Gyms want coaching at every station without a trainer at each one. We equip and service fitness clubs, and need a self-driving coaching screen. It leads a member to a station, watches the exercise with a camera and shows corrections on a portrait picture. Our technicians look after many clubs, so they must be able to reach the battery, boards and screen on site with hand tools.

It works indoors on level rubber, wood or vinyl floors, among people, bags, mats and spilled drinks. It must see obstacles and drops, and carry an emergency stop. When it is flat or stopped, one person must be able to wheel it away. Members need somewhere to put a bottle and a towel.

| Need | Target or limit |
|---|---|
| Volume | 500 a year |
| Works cost, tooling included | 5,000 euros at most |
| Footprint | within 600 x 600 mm |
| Height | 1,500 mm at most |
| Mass | 80 kg at most |
| Turning on the spot | within a 900 mm circle |
| Travel speed | 1 m/s |
| Stop from full speed | within 0.8 m |
| Mat edges, both directions | 8 mm |
| Supply, to suit our chargers | 25.6 V nominal |
| Running time at a mean 120 W | 5 h |
| Picture height | 600 mm at least |
| Touch controls | 1,000 mm or more above the floor |
| Bottle and towel | 3 kg |
| Pull at the hand grip, upward or level | 400 N without damage |
| Push to wheel it when off | 40 N at most |
| Standing on a tilted surface | 10 degrees without tipping |

# The design

The picture and the touch controls make this a tall machine, while the footprint and the tilt test want a low, heavy one. I put battery, drives and boards in a wedge-shaped base and keep the tower thin. I budget 70 kg, or 73 kg with bottle and towel.

The turning circle places the drive wheels. With the drive axle near one end of a base 515 mm square, 200 mm off centre, the far corner swings at √(257.5² + 457.5²) = 525 mm, a 1,050 mm circle. On the centre line the whole square turns within its diagonal, 728 mm. So there are two drive wheels in the middle and two casters at each end.

The glass leans back 12.7 degrees. This brings the main display's centre 142 mm nearer the axle than an upright glass on the same foot. Glass and display weigh 11.5 kg, so an upright screen would move the centre of mass 11.5 × 142 / 70 = 23 mm forward, toward the edge over which the robot tips first. The robot travels wedge first, with the screen facing the member who follows.

**Grip on six wheels**

Six wheels on a rigid plate would leave the drives spinning wherever the floor dips, so the drives are sprung. A trailing arm is the cheap way. With an 80 mm arm pivoted at axle height, 143 N of thrust would change the tyre's load by 143 × 70 / 80 = 125 N, up or down with direction. Instead each wheel slides plumb on two 12 mm rods, with 10 mm of travel each way, and thrust leaves its load alone.

The spring gives 9.38 N/mm × 19 mm = 178 N. With the moving parts' weight each tyre presses with about 205 N. At a friction of 0.7 the pair gives 287 N of thrust. The casters keep 716 − 410 = 306 N.

An 8 mm edge decides whether that split is right. A 25 mm caster radius needs a push of 18.3/17 = 1.08 times its load. Screen first, the leading pair carries about 198 N and needs 214 N. That is 7.5 N m a wheel, above the rated 5 but below the peak of 12. A drive tyre climbing the same edge needs 205 N × 32.5 mm = 6.7 N m. Accelerating 73 kg at 1 m/s² with some 20 N of rolling resistance needs only 3.3 N m a wheel.

Geared motors inboard of the wheels, at 120 mm each, would leave 140 mm between them, and the battery is 230 mm wide. I use direct-drive hub motors inside 140 mm tyres. Each turns on two 6202 bearings either side of the tyre's middle. The axle stands still, so the motor's 6 mm cable leaves through its 7.5 mm bore, and flats take the torque into a milled aluminium carrier. Four linear ball bushes guide the carrier. At full thrust the worst carries about 300 N of its rated 410 N, and about 380 N with the suspension compressed and the motor at its peak.

**Base, power and senses**

The chassis is one flat 8 mm steel plate. A welded frame would need a jig and straightening, while the plate needs laser cutting and tapping. Its 11.5 kg also lies 70 mm above the floor, where weight helps.

The chargers fix the battery voltage. A 30 Ah lithium iron phosphate pack holds 25.6 × 30 = 768 Wh, or 6.4 h at 120 W, which leaves a reserve for ageing. It sits in a bent tray between the wheels, under a clamp bar with rubber pads.

A laser scanner under the tail, depth cameras front and back, sonars and four drop sensors watch the surroundings. Two cameras high in the back panel see the floor from about 0.9 m ahead. Stopping from 1 m/s at 1 m/s² takes 0.5 m, plus 0.2 m for delay. Full speed is therefore allowed only wedge first, over floor already seen. Screen first it is held to 0.3 m/s.

The emergency stop opens the drive relay and the driver's safe torque input, while the computers run on. With the supply cut, the driver closes the motor phases through resistors and they drag. To wheel the robot by hand, a toggle behind a round cap opens two phases of each motor.

**A tower that opens**

Two bent 4 mm steel side frames, welded to cross members, stand on eight M8 bolts and two dowels. Both come from one blank, so both have the holes for keys and stop button.

The handle screws into a 60 x 6 mm bar between the frames, through posts that keep the load off the plastic. I treat the bar as simply supported. The worst case is a 400 N pull all at one end of the grip: 336 N × 73 mm over 312 mm³ at the screw holes is 79 MPa, against 235 MPa yield. The handle's own grip bar, 15.5 x 12 mm, sees 400 N × 308 mm / 4 over about 350 mm³, or 88 MPa, against at least 240 MPa yield in 6061-T6.

The covers have curved surfaces and mostly hidden fixings, so at 500 a year most are moulded in PC-ABS with 3 mm walls. The back panel is 1.1 m long and nearly plain. An injection mould that size would weigh on the cost aim, so I vacuum form it in ABS and rout its openings. The back panel and the base's covers hang on shoulder screws with clearance, since plastic and steel grow differently.

Two fans push air from the base up the tower and out through 31 slots in the handle recess's roof, about 3,500 mm², where drink doesn't run in. I estimate 45 m³/h, to be tested. For 100 W that is a rise of about 7 K.

Power climbs one side of the tower and data the other, through grommets. The motor cables leave the axles with a slack loop for the suspension.

Assembly runs upward: chassis, rods and casters; drive units and springs; scanner, belly pan, battery tray and boards; then tower and side shells. The screen is built on the bench and held by ten nuts from behind. Battery, back panel and base covers follow. The bottle pocket goes in last: its opening is the hatch through which the boards are plugged in, and two screws free it. To change the battery, the technician takes off the pocket, the base's side and rear covers, the handle and the back panel, undoes the clamp and lifts the pack over the boards to the rear. Hand tools are enough, but it is a long job.

**What holds, and what it costs in steadiness**

- Footprint: met, 516 x 515 mm including the stop button.
- Height: met, 1,350 mm.
- Mass: not shown yet. The budget is 70 kg against 80 kg; the pieces' weights have to be added up and the first robot weighed.
- Turning: met, within 728 mm.
- Speed: met at 1 m/s wedge first, over floor the cameras have seen.
- Stop: 0.7 m by calculation against 0.8 m, and 73 / 120 = 0.61 m by the motors' drag alone, which is about 120 N at 1 m/s and falls with speed; to be tested on each floor, also with the supply cut.
- Mat edges: screen first, the harder way, 214 N and 20 N of rolling resistance are needed against 287 N, so a friction of 0.57 is enough; to be tested on dusty floors.
- Supply and running time: met, 25.6 V and 6.4 h with a new pack.
- Picture: met, 698 mm high.
- Touch controls: met, lower edge about 1,170 mm up.
- Bottle and towel: met, at most 30 N on either of the pocket's two bushes. That pulls its M4 screw with 30 × 29 / 12 = 73 N, and the screw holds over 2,000 N.
- Handle: 400 N met by calculation; to be proof loaded with the base held, since a level pull tips a free robot first.
- Push when off: about 25 N estimated; to be tested.
- Obstacles and drops: screen first a stop takes 51 mm, and the drop sensors look 100 mm ahead of the casters. How surely people, bags and mats are seen has to be tested.
- Spilled drinks: not shown; pocket seal, keys and caps need a pouring test.
- Tilt: missed until the robot has parking brakes. On 10 degrees its weight pulls it downhill with 716 N × sin 10° = 124 N, and without current the motors' drag only slows it as it rolls away. With its wheels chocked and the centre of mass an estimated 400 mm high and 150 mm behind the front casters' contacts, it tips at about 20 degrees. On a 10 degree slope the springs may let it lean 3 degrees more. To be tested.
- Volume: the processes suit 500 a year.
- Cost: not costed, so the 5,000 euros aren't shown; pieces, labour and tooling have to be priced. The flat chassis, the common frame blank and the formed back panel serve it.

Sprung drives take load off the casters, and that is my main trade-off. With the casters swung inward, the righting moment toward the screen before two of them lift is 687 × 0.150 − 410 × 0.176 = 31 N m. That is 36 N at the handle. On the touch screen it takes about 45 N. The robot then leans until the suspension reaches its stop, and stands firm again until it tips over at about 687 N × 0.127 m / 0.85 m = 103 N at the handle. Among people a lean at 36 N comes too early, so before release each wheel carrier needs a lock that holds it whenever the robot stands, against up to 205 N + 9.38 N/mm × 10 mm = 299 N where a bump has pushed the wheel up. On the move the robot can still lean to the stop. That stays open: the carriers' 10 mm of droop must be cut or damped, by as much as a worked-out push at speed demands. The buyer has still to say what push the robot must withstand before it tips over.

There is no friction brake either, so it must not be left on a ramp. Someone will leave it there, so before release each drive wheel needs a parking brake that holds 716 N × sin 10° × 70 mm / 2 = 4.4 N m on 10 degrees without current, and in a stop closes only after the motors' drag has slowed the robot. Brakes and locks may open only for driving, or while a hand holds a release beside the handle. The model doesn't yet have the locks, the brakes or their hand release. Room for them has still to be found, and the brakes' grip has to be tested on a dusty slope, screen downhill.

design.py (build123d, millimetres) builds the pieces and their assembly, and ends with product, the parts list, where each made piece names the folder of its shop programs. Its other words: bodies: what moves as one, the first standing still; joins: how the copies of a body hold; joints: a tree, each at 0 in the pose drawn; stops: copies that meet at the end of a range; followers: pushed along until they touch; rolls: how it runs on the floor; springs: their two ends; cables: drawn only; order: each copy with the way it comes from, and how far; show: about six seconds of the product at work; along: threaded on before the wire is fixed; carries: the load of its use; yearly: how many are made in a year; spec: the ratings, loads, sizes and flows of such a product; drives: what moves each axis; tools: tool points with their payload; tolerances: datums, sizes and fits that matter, by piece. Part 1 of 4:

FILE: design.py
"""P1 fitness robot: a coaching screen on a wedge base with two hub motors.

The screen faces +y; the robot travels toward -y, wedge first.
"""
import functools
import math

from build123d import *


WIDTH = 515
DEPTH = 515
HEIGHT = 1350
WALL = 3  # of the mouldings
GAP = 0.3  # in their seams
BOND = 0.1  # glue line on the back panel
# Shoulder screws M4 hold the covers without clamping them: head, shoulder, its length, hole in the cover
HIDDEN_SCREW = (11, 7, 2.5, 7.8)
BACK_SCREW = (9, 6, 3, 6.8)
SHOULDER_THREAD = 5
WELL_D = HIDDEN_SCREW[0] + 1.5

# Wedge base, seen from the side as (y, z)
SKIRT_Z = 40
NOSE_Y = 232
PEAK = (-104, 343)  # where the two slopes would meet
FRONT_SLOPE = 34.5
BACK_SLOPE = 57.5
PEAK_R = 100
TAIL_R = 48
SEAM_X = 237  # between base cover and cheek

# Cheek: peak, nose, lower edge and corner radii of its rim, its flat face and its ribbed field
CHEEK_RIM = (PEAK, NOSE_Y, SKIRT_Z, (12, 25, PEAK_R, TAIL_R))
CHEEK_FACE = ((-87, 293), 206.5, 58.5, (8, 20, 66, 21))
CHEEK_FIELD = ((-82, 268), 170, 75.5, (7, 15, 48, 11))
CHEEK_CROWN = ((0, 0), (11, 0.28), (17, 0.63))  # height above the rim, share of the way to the face
FIELD_X = 249.5  # floor of the field
TONGUE_Z = (114, 159)
TONGUE_TIP = -27
RIB_PITCH = 18
RIB_FIRST = 12  # from the back edge of the field
RIB_COUNT = 18
INSERT_T = 4.4
GROOVE = (8, 2, 2.2)  # width at the top and at the bottom, depth
GROOVE_R = (6, 2.5)  # at its shoulders and at its root
FIELD_R = 1  # on the field's edge
INSERT_HOOKS = ((140, 86, -1), (-135, 86, -1), (-35, 224, 1))  # y, z, barb down or up
HOOK = (10, 1.5, 9, 0.9)  # width, thickness, length to the catch, barb
CHEEK_SCREWS = ((118, 100), (-65, 215), (-160, 97))  # behind the ribbed insert
CORNER_SONARS = ((256, -211.5, 109), (248, -237.5, 110))
CORNER_SONAR_SEAT = 19.5  # countersink of 90 degrees, in which the sonar's bezel seats
CORNER_SONAR_D = 16  # the hole behind it
CORNER_SONAR_BEAD = (0.6, 3.2)  # snaps behind the wall: height, depth
CORNER_SONAR_AIM = ((10, 6), (26, 15))  # from the side toward the tail, and upward

# Base cover, on the back slope: x across, y up the slope, z out of it
SLOPE_Z = 196  # height of the depth camera
COVER_DRAFT = 2
COVER_HEM = -50
DEPTH_WINDOW = (56, 16)
DEPTH_EARS = 92
SONAR_WINDOW = (41, 20, 8)
TAIL_SONAR_Y = -100
TAIL_SONAR_EARS = 62
PORT_AT = (154, -5.5)
PORT = (64, 32)  # the oval cap's seat
PORT_SEAT = (3, 2)  # width and depth of its ledge
PORT_DEPTH = 14  # of the well under it
PORT_NOTCH = (32, 2.5, 5.5)  # for a fingernail: length, width, depth
FOOT_X = 185
FOOT = (38, 98, 30)  # width at the tip and at the root, height
FOOT_R = 10
FOOT_TURN = 62  # from the slope, round the tail
LIGHT_BAR = (38, 4, 5)
LIGHT_DROP = 20  # below the foot's root
COVER_SCREWS = ((-45, -24), (75, -26))
COVER_LUG = (27, 11, 7.4)  # width, length past its screw, closed hole for the screw's shoulder
POCKET_W = 392
POCKET_WALL = 4
POCKET_FRONT = -25
POCKET_FLOOR = 205
POCKET_LIP = 54
POCKET_EAR = (3, 1.5, 128, -66)  # its rim steps out over the cover's shoulders: width, thickness, from y, down to z
POCKET_HOLE = (-91, 269)
POCKET_HOLE_D = 24
POCKET_SEAL = (6, 1.8)  # sponge strip under the seam: side, squeeze
CAMERA_GASKET = (0.8, 0.6)  # free and fitted

# Tower: x across, y up the glass, z behind it
GLASS_FOOT = (237, 130)
GLASS_LEAN = 12.7
GLASS_LOW = -6
GLASS_L = 1250
GLASS_T = 4
TAPE = (20, 1)  # foam tape under the glass
PLATE_T = 3
RIM = (3, 8)  # flat bar round the glass
RIM_JOINT = (50, 1)  # one in each upright, to take up what the bends leave of the height: place, gap
RIM_PLAY = (1, 1.5)  # all round the front plate and the glass, filled with elastic adhesive
TOP_R = 40
LOW_R = 22
EDGE_X = 242  # rear edge of the side shells
EDGE_TOP = 1233
EDGE_DEPTH = 190  # at the foot of the glass
EDGE_TAPER = 5.8
EDGE_R = 55
BAND_X = 236.5
BAND_TOP = 1229.5
CAP_X = 222  # seam between side shell and top cap
RECESS_X = 238.5
RECESS_FLOOR = ((440, 28, 3), (1127, 27, 3), (1134, 31, 3), (1129, 39, 3), (500, 85, 3))
RECESS_MOUTH = ((425, 11, 3), (1169, 11, 6), (1203, 26, 6), (1215, 100, 6), (500, 150, 3))
PAD_POCKET = ((100, 13, 16), (442, 13, 25), (530, 107, 9), (236, 131, 50))
PAD_FACE = (257.8, 4)  # height at the glass, tilt
WEAVE_T = 1.5
WEAVE = ((466, 28.6), (1126, 27.6), (1131, 31), (1127, 38), (513, 83))
TWILL = (11, 3, 0.3)  # pitch, width, depth
TOWS = (7, 8, 34)  # the grooves that cross its rows lengthwise: count, pitch, first
SCOOP_MOUTH = ((-112, 7, 3), (112, 7, 3), (136, 60, 3), (-136, 60, 3))
SCOOP_FLOOR = ((-48, 30, 12), (48, 30, 12), (64, 58, 3), (-64, 58, 3))
SCOOP_Y = 1224
SCOOP_DISH = 0.65  # at half its depth, the share of the way from floor to mouth
SHELL_SCREWS = ((570, 50), (850, 44), (1100, 35))  # from inside the frame; the first locates the shell
SHELL_INSERT = (5, 4)  # brass, M4: diameter, length
SHELL_FLOAT = 1.5  # each way, in the frame's slots, for shrinkage and heat
PAD_SCREWS = ((178, 46), (395, 42), (455, 88))
SPEAKER_AT = (285, 72)
CLOTH_T = 0.5
GRILLE = (7, 9, 56, 6)  # count, pitch, length, width of the slots under the cloth
STOP_AT = (690, 50)
KEY_AT = (990, 39)
KEY_PITCH = 24
KEY_D = 10
CAP_SCREW_X = (-190, -110, 110, 190)
CAP_SCREW_Z = 38
PILOT = (2.9, 2.5)  # cored hole for a 3.5 mm screw, at its mouth and 20 mm in

# Back panel: x across, y up it, z out of its crown
BACK_FOOT = (-2, 250)
BACK_LEAN = 6.3
BACK_CROWN_R = 2000
BACK_RIM = -20.5
BACK_EDGE_R = 7
BACK_Y = (-25, 1069)
BACK_SHEET = 3
BACK_T = 2.9  # as formed
BACK_SCREW_X = 203.5
BACK_SCREW_Y = (-8, 1013)
BACK_FLOAT = 2  # each way, in the slots of the lower screws
PANEL_HOOK = (24, 2.5, 30, 8)  # it slides down behind a tab of the frame: width, thickness, bonded foot, reach
HOOK_FLOAT = 3  # over the tab's edge
TOP_WINDOW_AT = (198.5, 1039)
ROUND_CAP_Y = 148
ROUND_CAP_D = 52
ROUND_SEAT = (3, 1.5)  # width and depth of its ledge
CAP_SQUEEZE = 0.1  # a side, of both soft caps
RECESS = (351, 106, 32)
RECESS_Y = 590.5
RECESS_LIP = 2  # with its seam; it stands in the panel's opening, flush with the face
RECESS_FLANGE = 12  # bonded behind the panel
RECESS_DEPTH = 40.5
VENTS = (31, 9, 20, 6)  # count, pitch, length, width: the air outlet, in the recess's roof where no drink gets in
VENT_Z = -23
LOOP = (340, 62, 12)
LOOP_SLOT = (310, 31)
LOOP_CHAMFER = 1.5
LOOP_Y = 604
LOOP_FACE = -8.5
LOOP_SCREWS = (308, 36)
LOOP_POST = (14, 10)  # behind the loop: diameter, spigot through the recess

# Front skirt
SKIRT_RIM = (222, 466, 60, 121)  # y, width, lower and upper edge
SKIRT_FACE = (398, 66, 116)
SKIRT_SCREW = (90, 92)
FRONT_CAMERA_Z = 92

# Wheels
WHEEL_D = 140
WHEEL_W = 44
WHEEL_X = 190  # inner face of the tyre
HUB_D = 117
SPOKES = (6, 13, 24, 51, 1)  # count, width, inner and outer radius, relief
CASTER_D = 50
CASTER_W = 36
CASTER_H = 70
CASTER_TRAIL = 20
CASTER_LIP = 20  # degrees below the axle, where the hood ends: the wheels meet a mat's edge first
CASTER_X = 165
CASTER_Y = (-158, 196)
CASTER_STEM = (8, 15)  # M8 x 15
SCANNER_D = 86
SCANNER_Y = -196
SCANNER_COLLAR = 52
SCANNER_GUARD = (19, 24)
SCANNER_PCD = 56
DROP_X = 206  # outboard of the casters
DROP_Y = (-214, 207)  # under the belly pan at the tail, under the chassis at the nose
DROP_AIM = 45  # from plumb, away from the robot
DROP_PINS = 6  # screw and plug, from the sensor's middle

# Hub motor, along its axle from the tyre's inner face
BEARING = (15, 35, 11)  # 6202, with C3 clearance for its tight seat
BEARING_Z = (4, 30)
SHAFT_PLAY = 0.012  # g6: the inner rings stand still and slide on
SEAT_PRESS = 0.02  # N7, as the outer rings turn and their aluminium seats grow when warm
SEAT_BAND = (-0.013, 0.012)  # under and over
STATOR_PRESS = 0.03
FLOAT = 0.2  # so that the cover's screws don't preload the bearings
SEAL = (20, 30, 7)
HUB_BORE = 104
HUB_FLOOR = 39.5
HUB_BOSS = 43
HUB_SCREWS = (6, 110.5)  # count, circle
COVER_T = (4, 7)  # at the rim, at the spigot
MAGNET_RING = (96, 12, 34)  # bore, from, to
MAGNET_T = 1.5  # the rest of the ring's wall is the iron behind the magnets
STATOR = (95, 58, 27)  # outside, inside, teeth
COLLAR = (21, 19)  # diameter, to
STATOR_SEAT = (18, 7.5)  # diameter, height of its flat
AXLE_END = -44
AXLE_THREAD = (12, 1.25, -25)  # diameter, pitch, to
AXLE_FLATS = 12
AXLE_BORE = (7.5, 24)  # for the motor's cable: diameter, to
AXLE_SLOT = (7, 10, 20.5)  # where its cores come out: width, length, middle
MOTOR_CABLE = 6
HALL_SLOTS = (6, 9, 12)  # every third slot of 27 is 120 electrical degrees on 30 poles
HALL = (3, 1.8, 4)
TYRE_KEY = (6, 1.5)  # groove round the shell: width, depth

# Suspension
# Each hub motor slides plumb on two rods, so that neither thrust nor braking changes the load on its tyre.
GUIDE_X = 170
TRAVEL = 10  # each way
ROD = (12, 92, 96)  # diameter, length, pitch
ROD_THREAD = (6, 15)  # in each end: size, depth
LINEAR_BUSH = (21, 30)  # LM12UU, rated 410 N; it carries 300 N when the tyre spins
CARRIER_T = 28
CARRIER_LOBE = (40, 17, 16)  # round the axle: width, length below it, corner
CARRIER_POST = (28, 70)  # round each rod: width, height
CARRIER_BEAM = 16
CARRIER_R = 9
CARRIER_FLOOR = (2, 14)  # under the lower bush: thickness, hole for the rod
EYE = (19.8, 15)  # the lobe is thinned for the axle's nut: to this thickness, up to this height
SPRING_SEAT = (25, 4)
# 9.4 N/mm and 178 N, or 205 N on each tyre with its own weight: 287 N of thrust either way at a friction of 0.7.
SPRING = (24, 3, 9.5, 74, 55)  # outside, wire, active coils, free and fitted length
BUFFER = (16, 8.5, SPRING[4] - TRAVEL)
BRIDGE = (24, 120, 8)
GUIDE_BOLT = (8, 50)
PRELOAD_NUT = 4  # two thin nuts set the spring, and lock each other

# Chassis
CHASSIS_T = 8
CHASSIS_Z = CASTER_H + CHASSIS_T
CHASSIS_Y = (-230, 218)
WHEEL_NOTCH = (186, 78)
AXLE_NOTCH = (118, 28, 32)  # for the carrier's lobe and the motor's cable: to x, half width there and at the tyre
FOOT_BOLT_X = 208
FOOT_BOLT_Y = (-195, -105, 105, 180)
DOWEL_Y = 142
BELLY_T = 2
BELLY_DROP = 25
BELLY_POSTS = (180, 330)
BATTERY = (230, 180, 110)
BATTERY_Y = 15
CRADLE_T = 1.5
CRADLE_SCREWS = (160, 110)
PAD = (20, 3, 2.5)  # rubber, under the battery: diameter, free and squeezed height
CLAMP_PAD = (20, 7)  # squeezed to 6 when the clamp seats on its posts
CLAMP_POST = 120
PAD_PITCH = (190, 140)
CLAMP = (280, 30, 5)
CLAMP_Y = 50
CLAMP_BOLTS = 256
DECK = (280, 115, 4)
DECK_Y = -147
DECK_RISE = 15
DECK_POSTS = (200, 99)
DUCT_AT = (-11, -122)  # for the scanner's cable
DUCT = (25, 21)
POWER_BOARD = (140, 96)
POWER_X = 68
POWER_HOLES = (130, 86)
POWER_RISE = 8
POWER_PLUGS = {"battery": (-50, 36), "drive": (10, 36), "tower": (50, 36), "stop": (62, 18), "switch": (62, -2), "charge": (62, -20),
               "computer": (-62, -6), "control": (38, 3), "enable": (54, 8)}
BOARD_T = 1.6
COMPUTER = (110, 90)
COMPUTER_X = -75
DRIVER = (150, 97, 31)
DRIVER_Y = 165
DRIVER_HOLES = (140, 60)
CONVERTER = (60, 100, 30)
CONVERTER_AT = (113, 163)
CONVERTER_HOLES = 88

# Tower frame and what it carries
FRAME_X = 231
FRAME_T = 4
FRAME_R = 4
FRAME_IN = FRAME_X - FRAME_T
FRAME_FRONT = (30, 1190, 14)  # its front flange: from, to, leg
FRAME_TABS = ((975, 1023), (545, 660), (-22, 120))  # for the back panel; a socket reaches the screen's nuts between them
FRAME_TAB_LEG = 34
FRAME_FEET = ((-215, -85), (85, 196))
FRAME_FOOT_LEG = 28
PLATE_STUD_X = 215
PLATE_STUD_Y = (100, 410, 640, 870, 1100)
TOP_MEMBER = (30, 6)
TOP_MEMBER_Y = 1212
HANDLE_MEMBER = (60, 6)
LOW_MEMBER = (40, 20, 2)
LOW_MEMBER_AT = (150, 30)
FAN_TRAY = (367, 44, 156, 2)  # height, front and rear bend, thickness
FAN = (80, 25, 71.5, 76.4)  # side, depth, hole pitch, duct
FAN_AT = (110, 100)
BAFFLE = (8, 1.5)  # foam that closes the tower round the fan tray: thickness, squeeze
CABLE_HOLE = (190, 128, 30)
SERVICE_DROP = 50
SERVICE_X = -14  # service socket and brake release, side by side behind the round cap
RELEASE_X = 16
TOGGLE = (29, 36, 20)  # the release's case
TOGGLE_TERMINALS = (16, 8.5)  # pitch within a pole, and from pole to pole
TOGGLE_BUSH = 12  # M12 x 1, as long as it is thick
TOGGLE_PIVOT = 7.8
TOGGLE_LEVER = (5, 15)  # its tip, and how far that is from the pivot
TOGGLE_THROW = 26
DISPLAY = (415, 715, 25)
DISPLAY_ACTIVE = (393, 698)
DISPLAY_Y = 648
DISPLAY_EARS = (300, 731)
DISPLAY_HOLE = 5  # in the ears, for studs M4
VESA = 200  # VESA 200 x 200, M4
VESA_BOSS = 5
TOUCH = (235, 150, 10)
TOUCH_Y = 1145
TOUCH_BOND = 0.5  # clear adhesive: the touch display hangs on the glass alone, with no air between
TOUCH_FACE = GLASS_T + TOUCH_BOND
CAMERA_Y = 1045
CAMERA_EARS = 96
MICROPHONES = 60
EAR_T = 2.5
TRAY = (280, 420, 990, 4)  # width, from, to, thickness
MAIN_BOARD = (150, 100)
MAIN_BOARD_Y = 478
AMPLIFIER = (90, 60)
AMPLIFIER_Y = 645
SCALER = (140, 60)
SCALER_Y = 900
POST_H = 6
SPEAKER = (120, 64, 45)
SPEAKER_EARS = 138
KEY_BOARD = (90, 26)
KEY_HOLES = 78
KEY_RISE = 3
KEY_SWITCH_H = 5
KEY_PLAY = 0.5  # before the key meets its switch; it takes up the tolerances of shell, frame and switch
KEY_TRAVEL = 0.25
PLUNGER_Z = 1.5
KEY_PLUG = (0, -5)
ANTENNA_AT = (100, 1010)


def sin(degrees):
    return math.sin(math.radians(degrees))


def cos(degrees):
    return math.cos(math.radians(degrees))


def tan(degrees):
    return math.tan(math.radians(degrees))


def at(point, way=(0, 0, 1)):
    """The place at a point whose z axis points that way."""
    return Plane(origin=point, z_dir=way).location


def turned(point, x_way, z_way):
    return Plane(origin=point, x_dir=x_way, z_dir=z_way).location


def spot(place, *point):
    return (place * Pos(*point)).position


def across(y):
    """The plane at that y whose sketch coordinates are (x, z)."""
    return Plane.XZ.offset(-y)


SIDES = (-1, 1)
UP = (Align.CENTER, Align.CENTER, Align.MIN)
DOWN = (Align.CENTER, Align.CENTER, Align.MAX)
TOWER = Location((0, *GLASS_FOOT), (90 + GLASS_LEAN, 0, 0))
BACK = Location((0, *BACK_FOOT), (90 + BACK_LEAN, 0, 0))
SLOPE = Location((0, PEAK[0] - (PEAK[1] - SLOPE_Z) / tan(BACK_SLOPE), SLOPE_Z), (BACK_SLOPE, 0, 0))
ON_TOWER, ON_SLOPE = TOWER.inverse(), SLOPE.inverse()


def outline(corners, inset=0):
    """A face through corners (x, y, radius), counter-clockwise, drawn in by inset all round."""
    points = [Vector(c[0], c[1]) for c in corners]
    arcs = []
    for k, corner in enumerate(corners):
        a = (points[k] - points[k - 1]).normalized()
        b = (points[(k + 1) % len(points)] - points[k]).normalized()
        turn = math.atan2(a.cross(b).Z, a.dot(b))
        left = Vector(-a.Y - b.Y, a.X + b.X).normalized()
        point = points[k] + left * (inset / math.cos(turn / 2))
        radius = max(corner[2] - inset * math.copysign(1, turn), 0.5) if corner[2:] and corner[2] else 0
        run = radius * math.tan(abs(turn) / 2)
        crest = point + left * math.copysign(radius / math.cos(turn / 2) - radius, turn)
        arcs.append((point - a * run, crest, point + b * run))
    edges = []
    for (start, crest, end), following in zip(arcs, arcs[1:] + arcs[:1]):
        if (end - start).length > 1e-6:
            edges.append(Edge.make_three_point_arc(start, crest, end))
        edges.append(Edge.make_line(end, following[0]))
    return Face(Wire(edges))


def box_corners(x0, x1, y0, y1, radius=0):
    return (x0, y0, radius), (x1, y0, radius), (x1, y1, radius), (x0, y1, radius)


def lofted(*layers, ruled=True):
    """A solid through layers (plane, corners, inset)."""
    with BuildPart() as solid:
        loft([plane * outline(corners, inset) for plane, corners, inset in layers], ruled=ruled)
    return solid.part


def between(first, second, share):
    """The corners that lie that share of the way from one outline to another."""
    return [tuple(a + (b - a) * share for a, b in zip(p, q)) for p, q in zip(first, second)]


def prism(plane, corners, length, inset=0):
    with BuildPart() as solid:
        extrude(plane * outline(corners, inset), amount=length, dir=plane.z_dir)
    return solid.part


def slab(x0, x1, y0, y1, z0, z1):
    return Solid.make_box(x1 - x0, y1 - y0, z1 - z0, Plane((x0, y0, z0)))


def taper(place, d0, d1, length):
    """A cone from a place along its z: a boss or a well with its draft."""
    return Solid.make_cone(d0 / 2, d1 / 2, length, Plane(place))


def left_hand(part):
    with BuildPart() as twin:
        add(part)
        mirror(about=Plane.YZ, mode=Mode.REPLACE)
    return twin.part


# ---------------------------------------------------------------- tower shells
# Each shell is its outer body less the same body sunk by the wall.

def edge_depth(y):
    return EDGE_DEPTH - y * tan(EDGE_TAPER)


def back_yz(y, z):
    """A point of the back panel in the tower's coordinates."""
    point = spot(ON_TOWER * BACK, 0, y, z)
    return point.Y, point.Z


HEM_ANGLE = 90 - GLASS_LEAN - FRONT_SLOPE  # the side shell's lower edge runs along the wedge
HEM_Y = EDGE_DEPTH / (tan(HEM_ANGLE) + tan(EDGE_TAPER))
SHELL_FRONT = RIM[1] + GAP


@functools.cache
def tower_skin(sunk):
    """Sides, corners and top, which narrow from the glass to the rear edge."""
    front = box_corners(-WIDTH / 2, WIDTH / 2, -150, GLASS_L, TOP_R)
    rear = box_corners(1 - EDGE_X, EDGE_X - 1, -150, (EDGE_TOP - 1.5) / cos(EDGE_TAPER), 25)
    rear_plane = Plane(Location((0, 0, EDGE_DEPTH + 6), (-EDGE_TAPER, 0, 0)))
    return lofted((Plane.XY.offset(-60), front, sunk), (Plane.XY.offset(RIM[1] - 1), front, sunk), (rear_plane, rear, sunk))


def tower_band(sunk):
    """The narrower core, of which a band shows behind and below the side shells."""
    return prism(Plane.XY.offset(-60), box_corners(-BAND_X, BAND_X, -150, BAND_TOP, 21), 330, sunk)


def shell_room(x0, x1):
    """From the bezel to the back panel's rim, and down to the wedge."""
    low, high = back_yz(-8, BACK_RIM - GAP), back_yz(1150, BACK_RIM - GAP)
    corners = ((-3, SHELL_FRONT), (high[0], SHELL_FRONT), high, low, (-14, 19))
    return prism(Plane.YZ.offset(x0), corners, x1 - x0)


def screw_well(y, z, floor_x, mouth_x, sunk):
    return taper(at((floor_x - sunk, y, z), (1, 0, 0)), WELL_D + 2 * sunk, WELL_D + 2 * sunk + 0.06 * (mouth_x - floor_x + sunk), mouth_x - floor_x + sunk)


@functools.cache
def side_body(sunk):
    edge = ((-60, -60 * tan(HEM_ANGLE)), (1300, -60), (1300, edge_depth(1300)), (HEM_Y, edge_depth(HEM_Y), EDGE_R))
    hem = Plane(origin=(-1.05 * sunk, 0, 0), x_dir=(1, 0, 0), z_dir=(0, cos(HEM_ANGLE), sin(HEM_ANGLE)))
    top = WIDTH / 2 + 1.5
    with BuildPart() as body:
        add(tower_skin(sunk))
        add(lofted((Plane.YZ.offset(CAP_X - 20), edge, sunk - 0.7), (Plane.YZ.offset(EDGE_X + 20), edge, sunk + 0.35)), mode=Mode.INTERSECT)
        with BuildSketch(hem):  # the side rolls in toward its lower edge
            with BuildLine():
                ThreePointArc((EDGE_X - 3, -8), (EDGE_X + 9, 26), (top, 66))
                Polyline((top, 66), (top + 20, 66), (top + 20, -8), (EDGE_X - 3, -8))
            make_face()
        extrude(amount=330, both=True, mode=Mode.SUBTRACT)
        add(tower_band(sunk) & slab(CAP_X - 20, WIDTH, -200, 1400, -100, 300))
        add(lofted((Plane.YZ.offset(RECESS_X - sunk), RECESS_FLOOR, -0.45 * sunk), (Plane.YZ.offset(top - sunk), RECESS_MOUTH, -0.45 * sunk)), mode=Mode.SUBTRACT)
        add(lofted((Plane.YZ.offset(RECESS_X - sunk), PAD_POCKET, 0.6 - sunk), (Plane.YZ.offset(top), PAD_POCKET, -sunk)), mode=Mode.SUBTRACT)
    return body.part


def on_side(x, places):
    return [at((x, y, z), (math.copysign(1, x), 0, 0)) for y, z in places]


KEYS = [(KEY_AT[0] + k * KEY_PITCH, KEY_AT[1]) for k in (-1, 0, 1)]


@functools.cache
def side_shell():
    with BuildPart() as shell:
        add(side_body(0))
        add(side_body(WALL), mode=Mode.SUBTRACT)
        add(shell_room(CAP_X, WIDTH), mode=Mode.INTERSECT)
        for place in on_side(FRAME_X, PAD_SCREWS):
            add(taper(place, 8, 8.4, RECESS_X - FRAME_X - 1))
        for place in on_side(FRAME_X, SHELL_SCREWS):
            add(taper(place, 2 * SHELL_INSERT[0], 2 * SHELL_INSERT[0] + 0.4, RECESS_X - FRAME_X - 1))
        with Locations(*on_side(FRAME_X, SHELL_SCREWS)):
            Hole(SHELL_INSERT[0] / 2, SHELL_INSERT[1] + 1.2)
        with Locations(*on_side(RECESS_X, PAD_SCREWS)):
            Hole(2.25, 10)
        with Locations(*on_side(RECESS_X, [SPEAKER_AT])):
            Hole(27, 5)
    return shell.part


def make_side_shell_left():
    return left_hand(side_shell())


def make_side_shell_right():
    with BuildPart() as shell:
        add(side_shell())
        with Locations(*on_side(RECESS_X, KEYS)):
            Hole(KEY_D / 2 + GAP, 5)
        with Locations(*on_side(RECESS_X, [STOP_AT])):
            Hole(16, 5)
    return shell.part


def pad_body(sunk):
    """The pillow over the speaker: a slotted cover with cloth drawn over it."""
    def face(drop):
        return Plane(Pos(PAD_FACE[0] - drop, 0, 0) * Rot(0, -PAD_FACE[1], 0) * Plane.YZ.location)
    return lofted((Plane.YZ.offset(RECESS_X), PAD_POCKET, 2.6 + sunk), (face(4.5 + 0.6 * sunk), PAD_POCKET, 3.4 + sunk), (face(sunk), PAD_POCKET, 11 + 0.3 * sunk))


@functools.cache
def make_speaker_cover_right():
    with BuildPart() as cover:
        add(pad_body(CLOTH_T))
        add(pad_body(WALL), mode=Mode.SUBTRACT)
        split(bisect_by=Plane.YZ.offset(RECESS_X + 2))
        for place in on_side(RECESS_X, PAD_SCREWS):
            add(taper(place, 7, 7.4, 20) & pad_body(1.5))
            add(taper(place, *PILOT, 20) & pad_body(2.7), mode=Mode.SUBTRACT)
        with BuildSketch(Plane.YZ.offset(RECESS_X)):
            with Locations(SPEAKER_AT), GridLocations(GRILLE[1], 0, GRILLE[0], 1):
                SlotOverall(*GRILLE[2:], rotation=90)
        extrude(amount=25, mode=Mode.SUBTRACT)
    return cover.part


def make_speaker_cover_left():
    return left_hand(make_speaker_cover_right())


@functools.cache
def make_speaker_cloth_right():
    with BuildPart() as cloth:
        add(pad_body(0))
        add(pad_body(CLOTH_T), mode=Mode.SUBTRACT)
        split(bisect_by=Plane.YZ.offset(RECESS_X + 2))
    return cloth.part


def make_speaker_cloth_left():
    return left_hand(make_speaker_cloth_right())


def twill_rows():
    """Where each row of the weave crosses the tower's y axis; the rows run at 45 degrees."""
    return [WEAVE[0][0] - 16 + k * TWILL[0] for k in range(60)]


TOW_LINES = [TOWS[2] + k * TOWS[1] for k in range(TOWS[0])]


@functools.cache
def woven_insert():
    with BuildPart() as strip:
        add(prism(Plane.YZ.offset(RECESS_X), [(*corner, 1.5) for corner in WEAVE], WEAVE_T))
        with BuildSketch(Plane.YZ.offset(RECESS_X + WEAVE_T)):
            with Locations(*[(y + 55, 55) for y in twill_rows()]):
                Rectangle(110, TWILL[1], rotation=45)
            with Locations(*[(0, z) for z in TOW_LINES]):
                Rectangle(2 * GLASS_L, TWILL[1])
        extrude(amount=-TWILL[2], mode=Mode.SUBTRACT)
    return strip.part


def make_woven_insert_left():
    return left_hand(woven_insert())


def make_woven_insert_right():
    with BuildPart() as strip:
        add(woven_insert())
        with Locations(*on_side(RECESS_X, KEYS)):
            Hole(KEY_D / 2 + 2 * GAP, 5)
        with Locations(*on_side(RECESS_X, [STOP_AT])):
            Hole(16, 5)
    return strip.part


@functools.cache
def cap_body(sunk):
    step = ((1100, -60), (1300, -60), (1300, edge_depth(1300) - sunk), (1100, edge_depth(1100) - sunk))
    scoop = ((SCOOP_Y, SCOOP_FLOOR), ((SCOOP_Y + GLASS_L + 1) / 2, between(SCOOP_FLOOR, SCOOP_MOUTH, SCOOP_DISH)), (GLASS_L + 1, SCOOP_MOUTH))
    with BuildPart() as body:
        add(tower_skin(sunk))
        add(prism(Plane.YZ.offset(-WIDTH), step, 2 * WIDTH), mode=Mode.INTERSECT)
        add(tower_band(sunk))
        add(lofted(*[(across(y - sunk), corners, -0.4 * sunk) for y, corners in scoop], ruled=False), mode=Mode.SUBTRACT)
    return body.part


def make_top_cap():
    with BuildPart() as cap:
        add(cap_body(0))
        add(cap_body(WALL), mode=Mode.SUBTRACT)
        add(shell_room(GAP - CAP_X, CAP_X - GAP) & slab(-WIDTH, WIDTH, 1200, 1300, 0, 100), mode=Mode.INTERSECT)
        for x in CAP_SCREW_X:
            place = at((x, TOP_MEMBER_Y, CAP_SCREW_Z), (0, 1, 0))
            add(taper(place, 7, 7.6, 30) & cap_body(1))
            add(taper(place, PILOT[0], PILOT[1] - 0.2, 30) & cap_body(2.5), mode=Mode.SUBTRACT)
        add(prism(Plane.YZ.offset(-WIDTH), ((GLASS_L, SHELL_FRONT), (GLASS_L - 20, SHELL_FRONT + 0.4), (GLASS_L - 20, 0), (GLASS_L, 0)), 2 * WIDTH), mode=Mode.SUBTRACT)  # draft
    return cap.part


def crown(sunk):
    """All that lies under the back panel's curved face."""
    return Solid.make_cylinder(BACK_CROWN_R - sunk, 1400, Plane(origin=(0, -150, -BACK_CROWN_R), x_dir=(0, 0, -1), z_dir=(0, 1, 0)))


def crown_z(x):
    return math.sqrt(BACK_CROWN_R ** 2 - x ** 2) - BACK_CROWN_R


@functools.cache
def back_body(sunk, rim=BACK_RIM):
    """The crowned face with a bevel down to the flat rim; it runs on past its lower end."""
    def section(z):
        rise = z - BACK_RIM
        x, low = BAND_X - rise - 1.41 * sunk, BACK_Y[0] - 60
        top, radius = BACK_Y[1] - 1.2 * rise - 1.5 * sunk - 0.1, 21 - 0.5 * (BAND_X - x)
        with BuildSketch(Plane.XY.offset(z)) as sketch:
            with BuildLine():
                Polyline((-x, top - radius), (-x, low), (x, low), (x, top - radius))
                RadiusArc((x, top - radius), (x - radius, top), -radius)
                ThreePointArc((x - radius, top), (0, BACK_Y[1] - 0.58 * rise - 1.17 * sunk), (radius - x, top))
                RadiusArc((radius - x, top), (-x, top - radius), -radius)
            make_face()
        return sketch.sketch
    with BuildPart() as body:
        loft([section(rim), section(1)], ruled=True)
        add(crown(sunk), mode=Mode.INTERSECT)
        face = body.faces().filter_by(GeomType.CYLINDER).sort_by(SortBy.AREA)[-1]
        fillet(face.edges().group_by(lambda edge: edge.bounding_box().max.Y > 0)[-1], BACK_EDGE_R - sunk)
    return body.part


def on_crown(x, y, sunk=0):
    return Pos(0, y, -BACK_CROWN_R) * Rot(0, math.degrees(math.asin(x / BACK_CROWN_R)), 0) * Pos(0, 0, BACK_CROWN_R - sunk)


BACK_SCREWS = [on_crown(side * BACK_SCREW_X, y) for y in BACK_SCREW_Y for side in SIDES]


def back_openings():
    """What is routed through the back panel."""
    with BuildSketch() as openings:
        with Locations((0, RECESS_Y)):
            RectangleRounded(RECESS[0] + 2 * RECESS_LIP, RECESS[1] + 2 * RECESS_LIP, RECESS[2] + RECESS_LIP)
        with Locations(*[(side * TOP_WINDOW_AT[0], TOP_WINDOW_AT[1]) for side in SIDES]):
            RectangleRounded(*SONAR_WINDOW)
        with Locations((0, ROUND_CAP_Y)):
            Circle(ROUND_CAP_D / 2 - ROUND_SEAT[0])
        with Locations((0, ROUND_CAP_Y - 10)):
            Circle(19)  # finger notch, which lets a nail under the cap's flange
    return openings.sketch


def back_slots():
    """The panel hangs on its upper screws, and grows past the lower ones."""
    with BuildSketch() as slots:
        with Locations(*[(spot(place, 0, 0, -BACK_T / 2).X, BACK_SCREW_Y[0]) for place in BACK_SCREWS[:2]]):
            SlotOverall(BACK_SCREW[1] + 2 * BACK_FLOAT, BACK_SCREW[3], rotation=90)
    return slots.sketch


def make_back_panel():
    with BuildPart() as panel:
        add(back_body(0))
        add(back_body(BACK_T), mode=Mode.SUBTRACT)
        split(bisect_by=across(BACK_Y[0]), keep=Keep.BOTTOM)
        extrude(back_openings(), amount=18, both=True, mode=Mode.SUBTRACT)
        extrude(back_slots(), amount=18, both=True, mode=Mode.SUBTRACT)
        with Locations((0, ROUND_CAP_Y, 0)):
            Hole(ROUND_CAP_D / 2, ROUND_SEAT[1])
        with Locations(*BACK_SCREWS[2:]):
            Hole(BACK_SCREW[3] / 2, 4)
    return panel.part


HOOK_SOLE = -BOND - PANEL_HOOK[1]
HOOK_BACK = HOOK_SOLE - FRAME_T
HOOK_ROOT, HOOK_END, HOOK_NOSE = HOOK_FLOAT + PANEL_HOOK[1], HOOK_FLOAT + PANEL_HOOK[2], -PANEL_HOOK[3]
PANEL_HOOK_PROFILE = ((HOOK_NOSE, HOOK_BACK), (HOOK_ROOT, HOOK_BACK), (HOOK_ROOT + 1, HOOK_SOLE), (HOOK_END, HOOK_SOLE), (HOOK_END, -BOND), (HOOK_FLOAT + 0.6, -BOND),
                      (HOOK_FLOAT, -FRAME_T - 0.2), (HOOK_NOSE + 5.5, -FRAME_T - 0.2), (HOOK_NOSE + 4.5, -FRAME_T), (HOOK_NOSE + 3.5, -FRAME_T), (HOOK_NOSE, -FRAME_T - 1))


def make_panel_hook():
    """Its foot is bonded to the panel; its tongue has a lead-in of 16 degrees, and a nose that bears on the back of the frame's tab."""
    width = PANEL_HOOK[0]
    with BuildPart() as hook:
        add(prism(Plane.YZ.offset(-width), PANEL_HOOK_PROFILE, 2 * width))
        with BuildSketch(Plane.XZ):
            with Locations((0, HOOK_BACK)):
                Trapezoid(width, -HOOK_BACK, 89, align=(Align.CENTER, Align.MIN))  # draft
        extrude(amount=2 * HOOK_END, both=True, mode=Mode.INTERSECT)
    return hook.part


HANDLE_MOUTH = box_corners(-RECESS[0] / 2, RECESS[0] / 2, RECESS_Y - RECESS[1] / 2, RECESS_Y + RECESS[1] / 2, RECESS[2])


def recess_body(grown):
    """The hollow behind the handle."""
    with BuildPart() as body:
        extrude(Plane.XY.offset(1) * outline(HANDLE_MOUTH, -grown), amount=-1 - RECESS_DEPTH - grown, taper=1)
        fillet(body.edges().group_by(Axis.Z)[0], 7 + grown)
    return body.part


LOOP_PLACES = [(sx * LOOP_SCREWS[0] / 2, LOOP_Y + sy * LOOP_SCREWS[1] / 2) for sx in SIDES for sy in SIDES]


def make_handle_recess():
    """Its flange is bonded behind the back panel: it closes the section round the opening, and the handle's posts hold both to the frame."""
    with BuildPart() as recess:
        with BuildSketch(Plane.XY.offset(-20)):
            with Locations((0, RECESS_Y)):
                RectangleRounded(RECESS[0] + 2 * RECESS_FLANGE, RECESS[1] + 2 * RECESS_FLANGE, RECESS[2] + RECESS_FLANGE)
        extrude(amount=20)
        add(crown(BACK_T + BOND + 2.5), mode=Mode.SUBTRACT)
        add(recess_body(WALL))
        add(crown(BACK_T + BOND), mode=Mode.INTERSECT)
        add(lofted((Plane.XY.offset(-12), HANDLE_MOUTH, GAP / 2 - RECESS_LIP), (Plane.XY.offset(1), HANDLE_MOUTH, GAP - RECESS_LIP)) & crown(0))
        add(recess_body(0), mode=Mode.SUBTRACT)
        with BuildSketch(Plane.XY.offset(-RECESS_DEPTH)):
            with Locations(*LOOP_PLACES):
                SlotCenterToCenter(BACK_FLOAT, LOOP_POST[1] + 2 * GAP, rotation=90)  # the panel grows past the posts
        extrude(amount=-2 * WALL, mode=Mode.SUBTRACT)
        with BuildSketch(across(RECESS_Y + RECESS[1] / 2)):
            with Locations((0, VENT_Z)), GridLocations(VENTS[1], 0, VENTS[0], 1):
                SlotOverall(*VENTS[2:], rotation=90)
        extrude(amount=2 * WALL, both=True, mode=Mode.SUBTRACT)
    return recess.part


def make_handle_loop():
    with BuildPart() as loop:
        with BuildSketch():
            SlotOverall(*LOOP[:2])
            SlotOverall(*LOOP_SLOT, mode=Mode.SUBTRACT)
        extrude(amount=-LOOP[2])
        chamfer(loop.edges().group_by(Axis.Z)[-1], LOOP_CHAMFER)
        with GridLocations(*LOOP_SCREWS, 2, 2):
            CounterSinkHole(2.25, 4.5, counter_sink_angle=90)
    return loop.part


CAP_BEAD = (0.4, -3.9)  # height and place of the bead that snaps behind the panel


def make_round_cap():
    """A flange that seats in the panel's rebate, on a hollow plug."""
    flange, plug, seat = ROUND_CAP_D / 2 - GAP, ROUND_CAP_D / 2 - ROUND_SEAT[0], -ROUND_SEAT[1]
    with BuildPart() as cap:
        with BuildSketch(Plane.XZ):
            Polygon((0, 0), (0, -2), (plug - 2, -2), (plug - 1.8, -7), (plug - 0.6, -7), (plug + CAP_BEAD[0], CAP_BEAD[1]),
                    (plug + CAP_SQUEEZE, -3.1), (plug + CAP_SQUEEZE, seat), (flange, seat), (flange, -0.3), (flange - 0.3, 0), align=None)
        revolve(axis=Axis.Z)
    return cap.part


GLASS_CORNERS = ((-WIDTH / 2, GLASS_LOW, LOW_R), (WIDTH / 2, GLASS_LOW, LOW_R), (WIDTH / 2, GLASS_L, TOP_R), (-WIDTH / 2, GLASS_L, TOP_R))


def rim_between(low, high):
    with BuildPart() as rim:
        add(prism(Plane.XY, GLASS_CORNERS, RIM[1]))
        add(prism(Plane.XY, GLASS_CORNERS, RIM[1], RIM[0]), mode=Mode.SUBTRACT)
        add(slab(-WIDTH, WIDTH, low, high, 0, RIM[1]), mode=Mode.INTERSECT)
    return rim.part


def make_bezel_rim():
    return rim_between(RIM_JOINT[0] + RIM_JOINT[1], GLASS_L)


def make_bezel_foot():
    return rim_between(GLASS_LOW, RIM_JOINT[0])


def make_rim_bond():
    """It holds the rim over its whole depth, to plate and glass, and keeps the metal off the glass's edge."""
    with BuildPart() as bond:
        add(prism(Plane.XY, GLASS_CORNERS, RIM[1], RIM[0]))
        add(prism(Plane.XY, GLASS_CORNERS, PLATE_FRONT, RIM[0] + RIM_PLAY[1]), mode=Mode.SUBTRACT)
        add(prism(Plane.XY.offset(PLATE_FRONT), GLASS_CORNERS, PLATE_T, RIM[0] + RIM_PLAY[0]), mode=Mode.SUBTRACT)
    return bond.part


# ---------------------------------------------------------------- base shells

def wedge(peak, nose, low, radii):
    """The four corners of the wedge's side view."""
    points = (nose, low), (nose, peak[1] - (nose - peak[0]) * tan(FRONT_SLOPE)), peak, (peak[0] - (peak[1] - low) / tan(BACK_SLOPE), low)
    return [(*point, radius) for point, radius in zip(points, radii)]


def field_corners():
    """The ribbed field, notched by the tongue."""
    nose, shoulder, peak, tail = wedge(*CHEEK_FIELD)
    low, high = [(peak[0] - (peak[1] - z) / tan(BACK_SLOPE), z) for z in TONGUE_Z]
    return [nose, shoulder, peak, (*high, 2), (TONGUE_TIP, high[1], 19), (TONGUE_TIP, low[1], 24), (*low, 12), tail]


@functools.cache
def cheek_body(sunk):
    rim, face = wedge(*CHEEK_RIM), wedge(*CHEEK_FACE)
    layers = []
    for (height, share), inward, down in zip((*CHEEK_CROWN, (WIDTH / 2 - SEAM_X, 1)), (1.15, 0.7, 0.5, 0.3), (0, 0.7, 0.9, 1)):
        layers.append((Plane.YZ.offset(SEAM_X + height - down * sunk), between(rim, face, share), inward * sunk))
    with BuildPart() as body:
        add(lofted(*layers, ruled=False))
        add(lofted((Plane.YZ.offset(FIELD_X - sunk), field_corners(), 0.3 - sunk), (Plane.YZ.offset(WIDTH / 2 + 1), field_corners(), -sunk)), mode=Mode.SUBTRACT)
        if not sunk:
            fillet(body.faces().filter_by(Plane.YZ).sort_by(Axis.X)[-1].inner_wires()[0].edges(), FIELD_R)
    return body.part


HOOKS = [turned((FIELD_X, y, z), (0, side, 0), (1, 0, 0)) for y, z, side in INSERT_HOOKS]  # y points along the barb
HOOK_TIP = -HOOK[2] - 3.5


def hook():
    """A snap arm behind the ribbed insert; its barb has a lead-in of 23 degrees, and lets go over 45."""
    width, thickness, length, barb = HOOK
    with BuildPart() as arm:
        add(lofted((Plane.XY.offset(HOOK_TIP), box_corners(0.2 - width / 2, width / 2 - 0.2, 0.3 - thickness, 0), 0),
                   (Plane.XY, box_corners(-width / 2, width / 2, -thickness, 0), 0)))
        add(prism(Plane.YZ.offset(0.5 - width / 2), ((0, 0.1 - length), (0, HOOK_TIP), (barb, HOOK_TIP + 2.1), (barb, 0.1 - length - barb)), width - 1))
    return arm.part


def hook_ledge():
    """The rib behind the cheek's floor on whose end a hook catches."""
    ledge = box_corners(-HOOK[0] / 2 - 1, HOOK[0] / 2 + 1, 0.1, 2)
    return lofted((Plane.XY.offset(-HOOK[2]), ledge, 0.1), (Plane.XY.offset(-WALL), ledge, 0))


def hook_windows():
    return [place * slab(-HOOK[0] / 2 - 1, HOOK[0] / 2 + 1, -3, 0.1, -WALL, 0) for place in HOOKS]


def corner_sonars(side):
    return [at((side * x, y, z), (side * cos(turn), -sin(turn), tan(rise))) for (x, y, z), (turn, rise) in zip(CORNER_SONARS, CORNER_SONAR_AIM)]


SCREW_SEAT = FRAME_X + HIDDEN_SCREW[2]
SONAR_SPOT = 1  # the countersink starts this far outside the curved wall


@functools.cache
def cheek_moulding():
    with BuildPart() as cheek:
        add(cheek_body(0))
        add(cheek_body(WALL), mode=Mode.SUBTRACT)
        for y, z in CHEEK_SCREWS:
            add(screw_well(y, z, SCREW_SEAT, FIELD_X - 1, HIDDEN_SCREW[2]))
            add(screw_well(y, z, SCREW_SEAT, FIELD_X + 1, 0), mode=Mode.SUBTRACT)
        with Locations(*on_side(FRAME_X, CHEEK_SCREWS)):
            Hole(HIDDEN_SCREW[3] / 2, 5)
        add([place * hook_ledge() for place in HOOKS])
        add(hook_windows(), mode=Mode.SUBTRACT)
    return cheek.part


@functools.cache
def make_cheek_right():
    with BuildPart() as cheek:
        add(cheek_moulding())
        with Locations(*[place * Pos(0, 0, SONAR_SPOT) for place in corner_sonars(1)]):
            CounterSinkHole(CORNER_SONAR_D / 2, CORNER_SONAR_SEAT / 2 + SONAR_SPOT, 10, 90)
    return cheek.part


def make_cheek_left():
    return left_hand(make_cheek_right())

@functools.cache
def make_ribbed_insert_right():
    ridge = Plane(origin=(FIELD_X + INSERT_T, *CHEEK_FIELD[0]), x_dir=(0, sin(BACK_SLOPE), -cos(BACK_SLOPE)), z_dir=(0, -cos(BACK_SLOPE), -sin(BACK_SLOPE)))
    flank = [(GROOVE[0], -1), (GROOVE[0], 0), (GROOVE[0] / 2, 0, GROOVE_R[0]), (GROOVE[1] / 2, GROOVE[2], GROOVE_R[1])]
    with BuildPart() as insert:
        add(lofted((Plane.YZ.offset(FIELD_X), field_corners(), 0.5), (Plane.YZ.offset(FIELD_X + INSERT_T), field_corners(), 0.7)))
        with BuildSketch(ridge):
            with Locations(*[(RIB_FIRST + k * RIB_PITCH, 0) for k in range(RIB_COUNT)]):
                add(outline(flank + [(-x, *rest) for x, *rest in reversed(flank)]))
        extrude(amount=260, both=True, mode=Mode.SUBTRACT)
        add([place * hook() for place in HOOKS])
    return insert.part


def make_ribbed_insert_left():
    return left_hand(make_ribbed_insert_right())


def slope_yz(y, z):
    """A point of the side view in the back slope's coordinates."""
    point = spot(ON_SLOPE, 0, y, z)
    return point.Y, point.Z


TAIL_Y = slope_yz(*wedge(*CHEEK_RIM)[3][:2])[0] + TAIL_R / tan(BACK_SLOPE / 2)  # the flat of the slope, from here
PEAK_Y = slope_yz(*PEAK)[0] - PEAK_R * tan((FRONT_SLOPE + BACK_SLOPE) / 2)  # to here
FEET = [Pos(side * FOOT_X, TAIL_Y, -TAIL_R) * Rot(FOOT_TURN, 0, 0) * Pos(0, 0, TAIL_R - 0.2) for side in SIDES]
LIGHTS = [foot * Pos(0, -LIGHT_DROP, 0) for foot in FEET]
PORT_PLACE = Pos(*PORT_AT, 0)


def cover_profile(sunk):
    # In front of the peak the cover stands 3 mm higher than the cheeks, for its draft
    low, high = TAIL_Y - TAIL_R * tan(45 - COVER_DRAFT / 2), PEAK_Y + PEAK_R * tan(45 - COVER_DRAFT / 2)
    lean = 260 * tan(COVER_DRAFT)
    return prism(Plane.YZ.offset(-WIDTH), ((low - lean, -260), (high + lean, -260), (high, 0, PEAK_R), (low, 0, TAIL_R)), 2 * WIDTH, sunk)


@functools.cache
def pocket_room(grown):
    """The inside of the pocket: an upright front wall, a level floor, a back wall square to the slope."""
    floor = slope_yz(POCKET_FRONT, POCKET_FLOOR)
    back = (POCKET_LIP + 1, floor[1] + (floor[0] - POCKET_LIP - 1) * tan(BACK_SLOPE))
    top = slope_yz(POCKET_FRONT, 480)
    with BuildPart() as room:
        add(prism(Plane.YZ.offset(-WIDTH), ((*back, 28), (*floor, 42), top, (POCKET_LIP - 3, top[1])), 2 * WIDTH, -grown))
        with BuildSketch(Plane.XZ):
            half = POCKET_W / 2 + grown
            Polygon((-half + 4, -200), (half - 4, -200), (half + 4, 200), (-half - 4, 200), align=None)
        extrude(amount=500, both=True, mode=Mode.INTERSECT)
        ends = room.faces().sort_by(Axis.X)
        fillet([e for e in ends[0].edges() + ends[-1].edges() if e.bounding_box().min.Z < top[1] - 20], 24 + grown)
    return room.part


PORT_RIM = box_corners(-PORT[0] / 2, PORT[0] / 2, -PORT[1] / 2, PORT[1] / 2, PORT[1] / 2 - 0.5)


def port_well(sunk):
    """The cap's seat, the well under it, and the notch that lets a nail under the cap's flange."""
    def hollow(corners, depth, inset):
        low, high = (Plane(PORT_PLACE * Pos(0, 0, z)) for z in (-depth - sunk, 1))
        return lofted((low, corners, inset + 0.02 * depth - sunk), (high, corners, inset - sunk))
    length, width, depth = PORT_NOTCH
    notch = box_corners(-length / 2, length / 2, -PORT[1] / 2 - width, 0, 1)
    return [hollow(PORT_RIM, PORT_SEAT[1], 0), hollow(PORT_RIM, PORT_DEPTH, PORT_SEAT[0]), hollow(notch, depth, 0)]


def pocket_ears(grown):
    """The room over the cover's shoulders that the pocket's rim steps out into."""
    width, thickness, start, foot = POCKET_EAR
    return (pocket_room(POCKET_WALL + width + grown) & slab(-WIDTH, WIDTH, start - grown, 300, foot - grown, 10)) - cover_profile(thickness + grown)


def foot_body(sunk):
    tip = ((-FOOT[0] / 2, -FOOT[2], 5), (FOOT[0] / 2, -FOOT[2], 5), (FOOT[1] / 2, 0, 5), (-FOOT[1] / 2, 0, 5))
    with BuildPart() as foot:
        add(lofted((Plane.XY.offset(-10 - sunk), tip, 0.3 * sunk - 13), (Plane.XY.offset(-sunk), tip, 0.3 * sunk)))
        fillet(foot.edges().group_by(Axis.Z)[-1], FOOT_R - sunk)
    return foot.part


@functools.cache
def cover_body(sunk):
    with BuildPart() as body:
        add(cover_profile(sunk))
        for foot in FEET:
            add(foot * foot_body(sunk) & slab(-WIDTH, WIDTH, -200, 0, -200, -22))
        add(port_well(sunk * 2.5 / WALL), mode=Mode.SUBTRACT)
    return body.part


LIGHT_SLOT = (LIGHT_BAR[0] + 0.2, LIGHT_BAR[1] + 0.2)
DEPTH_BOSSES = [(side * DEPTH_EARS / 2, 0) for side in SIDES]
SONAR_BOSSES = [(side * TAIL_SONAR_EARS / 2, TAIL_SONAR_Y) for side in SIDES]
BOSS_H = 11
CHARGE_AT = (PORT_AT[0] - 14, PORT_AT[1])
SWITCH_AT = (PORT_AT[0] + 13, PORT_AT[1])
COVER_HOLES = [place for side in SIDES for place in on_side(side * SCREW_SEAT, COVER_SCREWS)]


@functools.cache
def cover_moulding():
    half = SEAM_X - GAP
    with BuildPart() as cover:
        add(cover_body(0))
        add(cover_body(WALL), mode=Mode.SUBTRACT)
        with BuildSketch(Plane.XZ):
            Polygon((1.7 - half, -160), (half - 1.7, -160), (half + 0.1, 10), (-half - 0.1, 10), align=None)
        extrude(amount=400, both=True, mode=Mode.INTERSECT)
        add(slab(-WIDTH, WIDTH, -300, 0, -300, COVER_HEM), mode=Mode.SUBTRACT)
        add(ON_SLOPE * BACK * Pos(0, 0, 0.6) * crown(0), mode=Mode.SUBTRACT)
        add([pocket_room(POCKET_WALL + GAP), pocket_ears(GAP)], mode=Mode.SUBTRACT)
        add(ON_SLOPE * Solid.make_cylinder(SCANNER_D / 2 + 0.5, SCANNER_COLLAR + 2, Plane((0, SCANNER_Y, 0))), mode=Mode.SUBTRACT)
        for side in SIDES:  # lugs, screwed to the side frames
            for y, z in COVER_SCREWS:
                lug = box_corners(*sorted((side * (FRAME_X - 0.1), side * (SCREW_SEAT + 0.22))), y - COVER_LUG[0] / 2, y + COVER_LUG[0] / 2)
                add(lofted((Plane.XY.offset(z - COVER_LUG[1]), lug, 0.4), (Plane.XY.offset(-1), lug, 0)) & cover_profile(1))
        for x, y in DEPTH_BOSSES + SONAR_BOSSES:
            add(taper(Pos(x, y, -BOSS_H), 6, 6.4, BOSS_H - 2))
            with Locations((x, y, -BOSS_H)):
                Hole(1.15, BOSS_H - WALL)
        with BuildSketch():
            SlotOverall(*DEPTH_WINDOW)
            with Locations((0, TAIL_SONAR_Y)):
                RectangleRounded(*SONAR_WINDOW)
        extrude(amount=-8, mode=Mode.SUBTRACT)
        with BuildSketch(Plane.XY.offset(-PORT_DEPTH)):
            with Locations(CHARGE_AT):
                Circle(8.1)
            with Locations(SWITCH_AT):
                Rectangle(19.3, 13.1)
        extrude(amount=-4, mode=Mode.SUBTRACT)
    return cover.part


def make_base_cover():
    with BuildPart() as cover:
        add(cover_moulding())
        with BuildSketch(*[Plane(light) for light in LIGHTS]):
            SlotOverall(*LIGHT_SLOT)
        extrude(amount=WALL + 2.5, both=True, mode=Mode.SUBTRACT)
        with Locations(*COVER_HOLES):
            Cylinder(COVER_LUG[2] / 2, 2 * WALL, mode=Mode.SUBTRACT)
    return cover.part


POCKET_HOLES = [at((side * FRAME_IN, *POCKET_HOLE), (-side, 0, 0)) for side in SIDES]


@functools.cache
def pocket_moulding():
    with BuildPart() as pocket:
        add([pocket_room(POCKET_WALL), pocket_ears(0)])
        add(cover_profile(0), mode=Mode.INTERSECT)
        add(pocket_room(0), mode=Mode.SUBTRACT)
    return pocket.part


def make_pocket():
    with BuildPart() as pocket:
        add(pocket_moulding())
        with Locations(*[ON_SLOPE * place for place in POCKET_HOLES]):
            Hole(POCKET_HOLE_D / 2, 40)
    return pocket.part


def make_pocket_seal():
    """Stuck under the cover all round the opening; the pocket's wall squeezes it."""
    side, squeeze = POCKET_SEAL
    with BuildPart() as seal:
        add(pocket_room(POCKET_WALL - squeeze + side))
        add(cover_profile(WALL), mode=Mode.INTERSECT)
        add(cover_profile(WALL + side), mode=Mode.SUBTRACT)
        add(pocket_room(POCKET_WALL - squeeze), mode=Mode.SUBTRACT)
    return seal.part


DEPTH_CAMERA = (76, 22, 6)  # its face


def make_camera_gasket():
    with BuildPart() as gasket:
        with BuildSketch():
            RectangleRounded(*DEPTH_CAMERA)
            SlotOverall(*DEPTH_WINDOW, mode=Mode.SUBTRACT)
        extrude(amount=CAMERA_GASKET[0])
    return gasket.part


CAP_RIB = -7  # below the notch


def make_oval_cap():
    """A flange that seats on the well's ledge, on a hollow plug that only a thin rib grips with."""
    ledge, seat = PORT_SEAT
    wall = ledge + 0.02 * PORT_DEPTH * (1 - CAP_RIB) / (1 + PORT_DEPTH)  # of the well, at the rib

    def layers(*rows):
        return lofted(*[(Plane.XY.offset(z), PORT_RIM, inset) for z, inset in rows])
    with BuildPart() as cap:
        add(layers((-seat, GAP), (0, GAP + 0.05)))
        add(layers((CAP_RIB - 2, wall + 0.6), (CAP_RIB, wall - CAP_SQUEEZE), (CAP_RIB + 1, wall + 0.15), (-seat, wall + 0.05)))
        add(layers((CAP_RIB - 2, wall + 1.7), (-seat, wall + 1.9)), mode=Mode.SUBTRACT)
    return cap.part


def make_light_bar():
    with BuildPart() as bar:
        with BuildSketch():
            SlotOverall(*LIGHT_BAR[:2])
        extrude(amount=LIGHT_BAR[2])
    return bar.part


def skirt_body(sunk):
    rim = box_corners(-SKIRT_RIM[1] / 2, SKIRT_RIM[1] / 2, *SKIRT_RIM[2:], 8)
    face = box_corners(-SKIRT_FACE[0] / 2, SKIRT_FACE[0] / 2, *SKIRT_FACE[1:], 14)
    with BuildPart() as body:
        add(lofted((across(SKIRT_RIM[0]), rim, 1.15 * sunk), (across(DEPTH / 2 - sunk), face, 0.8 * sunk)))
    return body.part


SKIRT_SCREWS = [at((side * SKIRT_SCREW[0], SKIRT_RIM[0] + HIDDEN_SCREW[2], SKIRT_SCREW[1]), (0, 1, 0)) for side in SIDES]
FRONT_CAMERA = turned((0, DEPTH / 2, FRONT_CAMERA_Z), (-1, 0, 0), (0, 1, 0))


def skirt_wells(sunk):
    return [taper(place * Pos(0, 0, -sunk), WELL_D + 2 * sunk, WELL_D + 2 + 2 * sunk, DEPTH / 2 - SKIRT_RIM[0] - 1.5) for place in SKIRT_SCREWS]


def make_front_skirt():
    with BuildPart() as skirt:
        add(skirt_body(0))
        add(skirt_body(WALL), mode=Mode.SUBTRACT)
        add(skirt_wells(HIDDEN_SCREW[2]))
        add(skirt_wells(0), mode=Mode.SUBTRACT)
        with Locations(*SKIRT_SCREWS):
            Hole(HIDDEN_SCREW[3] / 2, 4)
        for x, y in DEPTH_BOSSES:
            add(taper(FRONT_CAMERA * Pos(x, y, -BOSS_H), 6, 6.4, BOSS_H - 2))
            with Locations(FRONT_CAMERA * Pos(x, y, -BOSS_H)):
                Hole(1.15, BOSS_H - WALL)
        with BuildSketch(Plane(FRONT_CAMERA)):
            SlotOverall(*DEPTH_WINDOW)
        extrude(amount=-5, mode=Mode.SUBTRACT)
    return skirt.part


# ---------------------------------------------------------------- sheet metal

def grid(dx, dy, x=0, y=0):
    return [(x + sx * dx / 2, y + sy * dy / 2) for sx in SIDES for sy in SIDES]


def flange_plane(flange):
    """A flange is (from, to, angle, leg): it folds up along an edge that has the sheet on its left."""
    a, b = Vector(*flange[0]), Vector(*flange[1])
    along = (b - a).normalized()
    return Plane(origin=b, x_dir=(along.Y, -along.X, 0), z_dir=-along), (b - a).length


def bent(flange, thickness, radius):
    plane, length = flange_plane(flange)
    angle, leg = flange[2:]

    def point(r, turn, run=0):
        return r * sin(turn) + run * cos(turn), radius + thickness - r * cos(turn) + run * sin(turn)
    outer = radius + thickness
    with BuildPart() as part:
        with BuildSketch(plane):
            with BuildLine():
                ThreePointArc(point(outer, 0), point(outer, angle / 2), point(outer, angle))
                Polyline(point(outer, angle), point(outer, angle, leg), point(radius, angle, leg), point(radius, angle))
                ThreePointArc(point(radius, angle), point(radius, angle / 2), point(radius, 0))
                Line(point(radius, 0), point(outer, 0))
            make_face()
        extrude(amount=length)
    return part.part


FRAME_PLACE = {side: turned((side * FRAME_X, 0, 0), (0, -side, 0), (-side, 0, 0)) for side in SIDES}
FRAME_BEND = FRAME_T + FRAME_R
REAR_ANGLE = 90 - math.degrees(math.asin(BACK_SCREW_X / BACK_CROWN_R))  # the rear flange follows the back panel's crown
REAR_BEND = (spot(on_crown(BACK_SCREW_X, 0, BACK_T), 0, 0, 0).Z - FRAME_BEND * sin(REAR_ANGLE)
             - (FRAME_X - FRAME_BEND * (1 - cos(REAR_ANGLE)) - spot(on_crown(BACK_SCREW_X, 0, BACK_T), 0, 0, 0).X) / tan(REAR_ANGLE))
PLATE_FRONT = GLASS_T + TAPE[1]
PLATE_BACK = PLATE_FRONT + PLATE_T


def side_view(place, y, z):
    point = spot(place, 0, y, z)
    return point.Y, point.Z


FRAME_FLANGES = [
    (side_view(TOWER, FRAME_FRONT[0], PLATE_BACK + FRAME_BEND), side_view(TOWER, FRAME_FRONT[1], PLATE_BACK + FRAME_BEND), 90, FRAME_FRONT[2]),
    *[(side_view(BACK, high, REAR_BEND), side_view(BACK, low, REAR_BEND), REAR_ANGLE, FRAME_TAB_LEG) for low, high in FRAME_TABS],
    *[((a, CHASSIS_Z + FRAME_BEND), (b, CHASSIS_Z + FRAME_BEND), 90, FRAME_FOOT_LEG) for a, b in FRAME_FEET]]
PLATE_STUDS = [(side * PLATE_STUD_X, y) for side in SIDES for y in PLATE_STUD_Y]
FOOT_BOLTS = [(side * FOOT_BOLT_X, y) for side in SIDES for y in FOOT_BOLT_Y]
DOWELS = [(side * FOOT_BOLT_X, DOWEL_Y) for side in SIDES]
SPEAKER_SCREWS = [(SPEAKER_AT[0] + k * SPEAKER_EARS / 2, SPEAKER_AT[1]) for k in SIDES]
KEY_SCREWS = [(KEY_AT[0] + k * KEY_HOLES / 2, KEY_AT[1]) for k in SIDES]
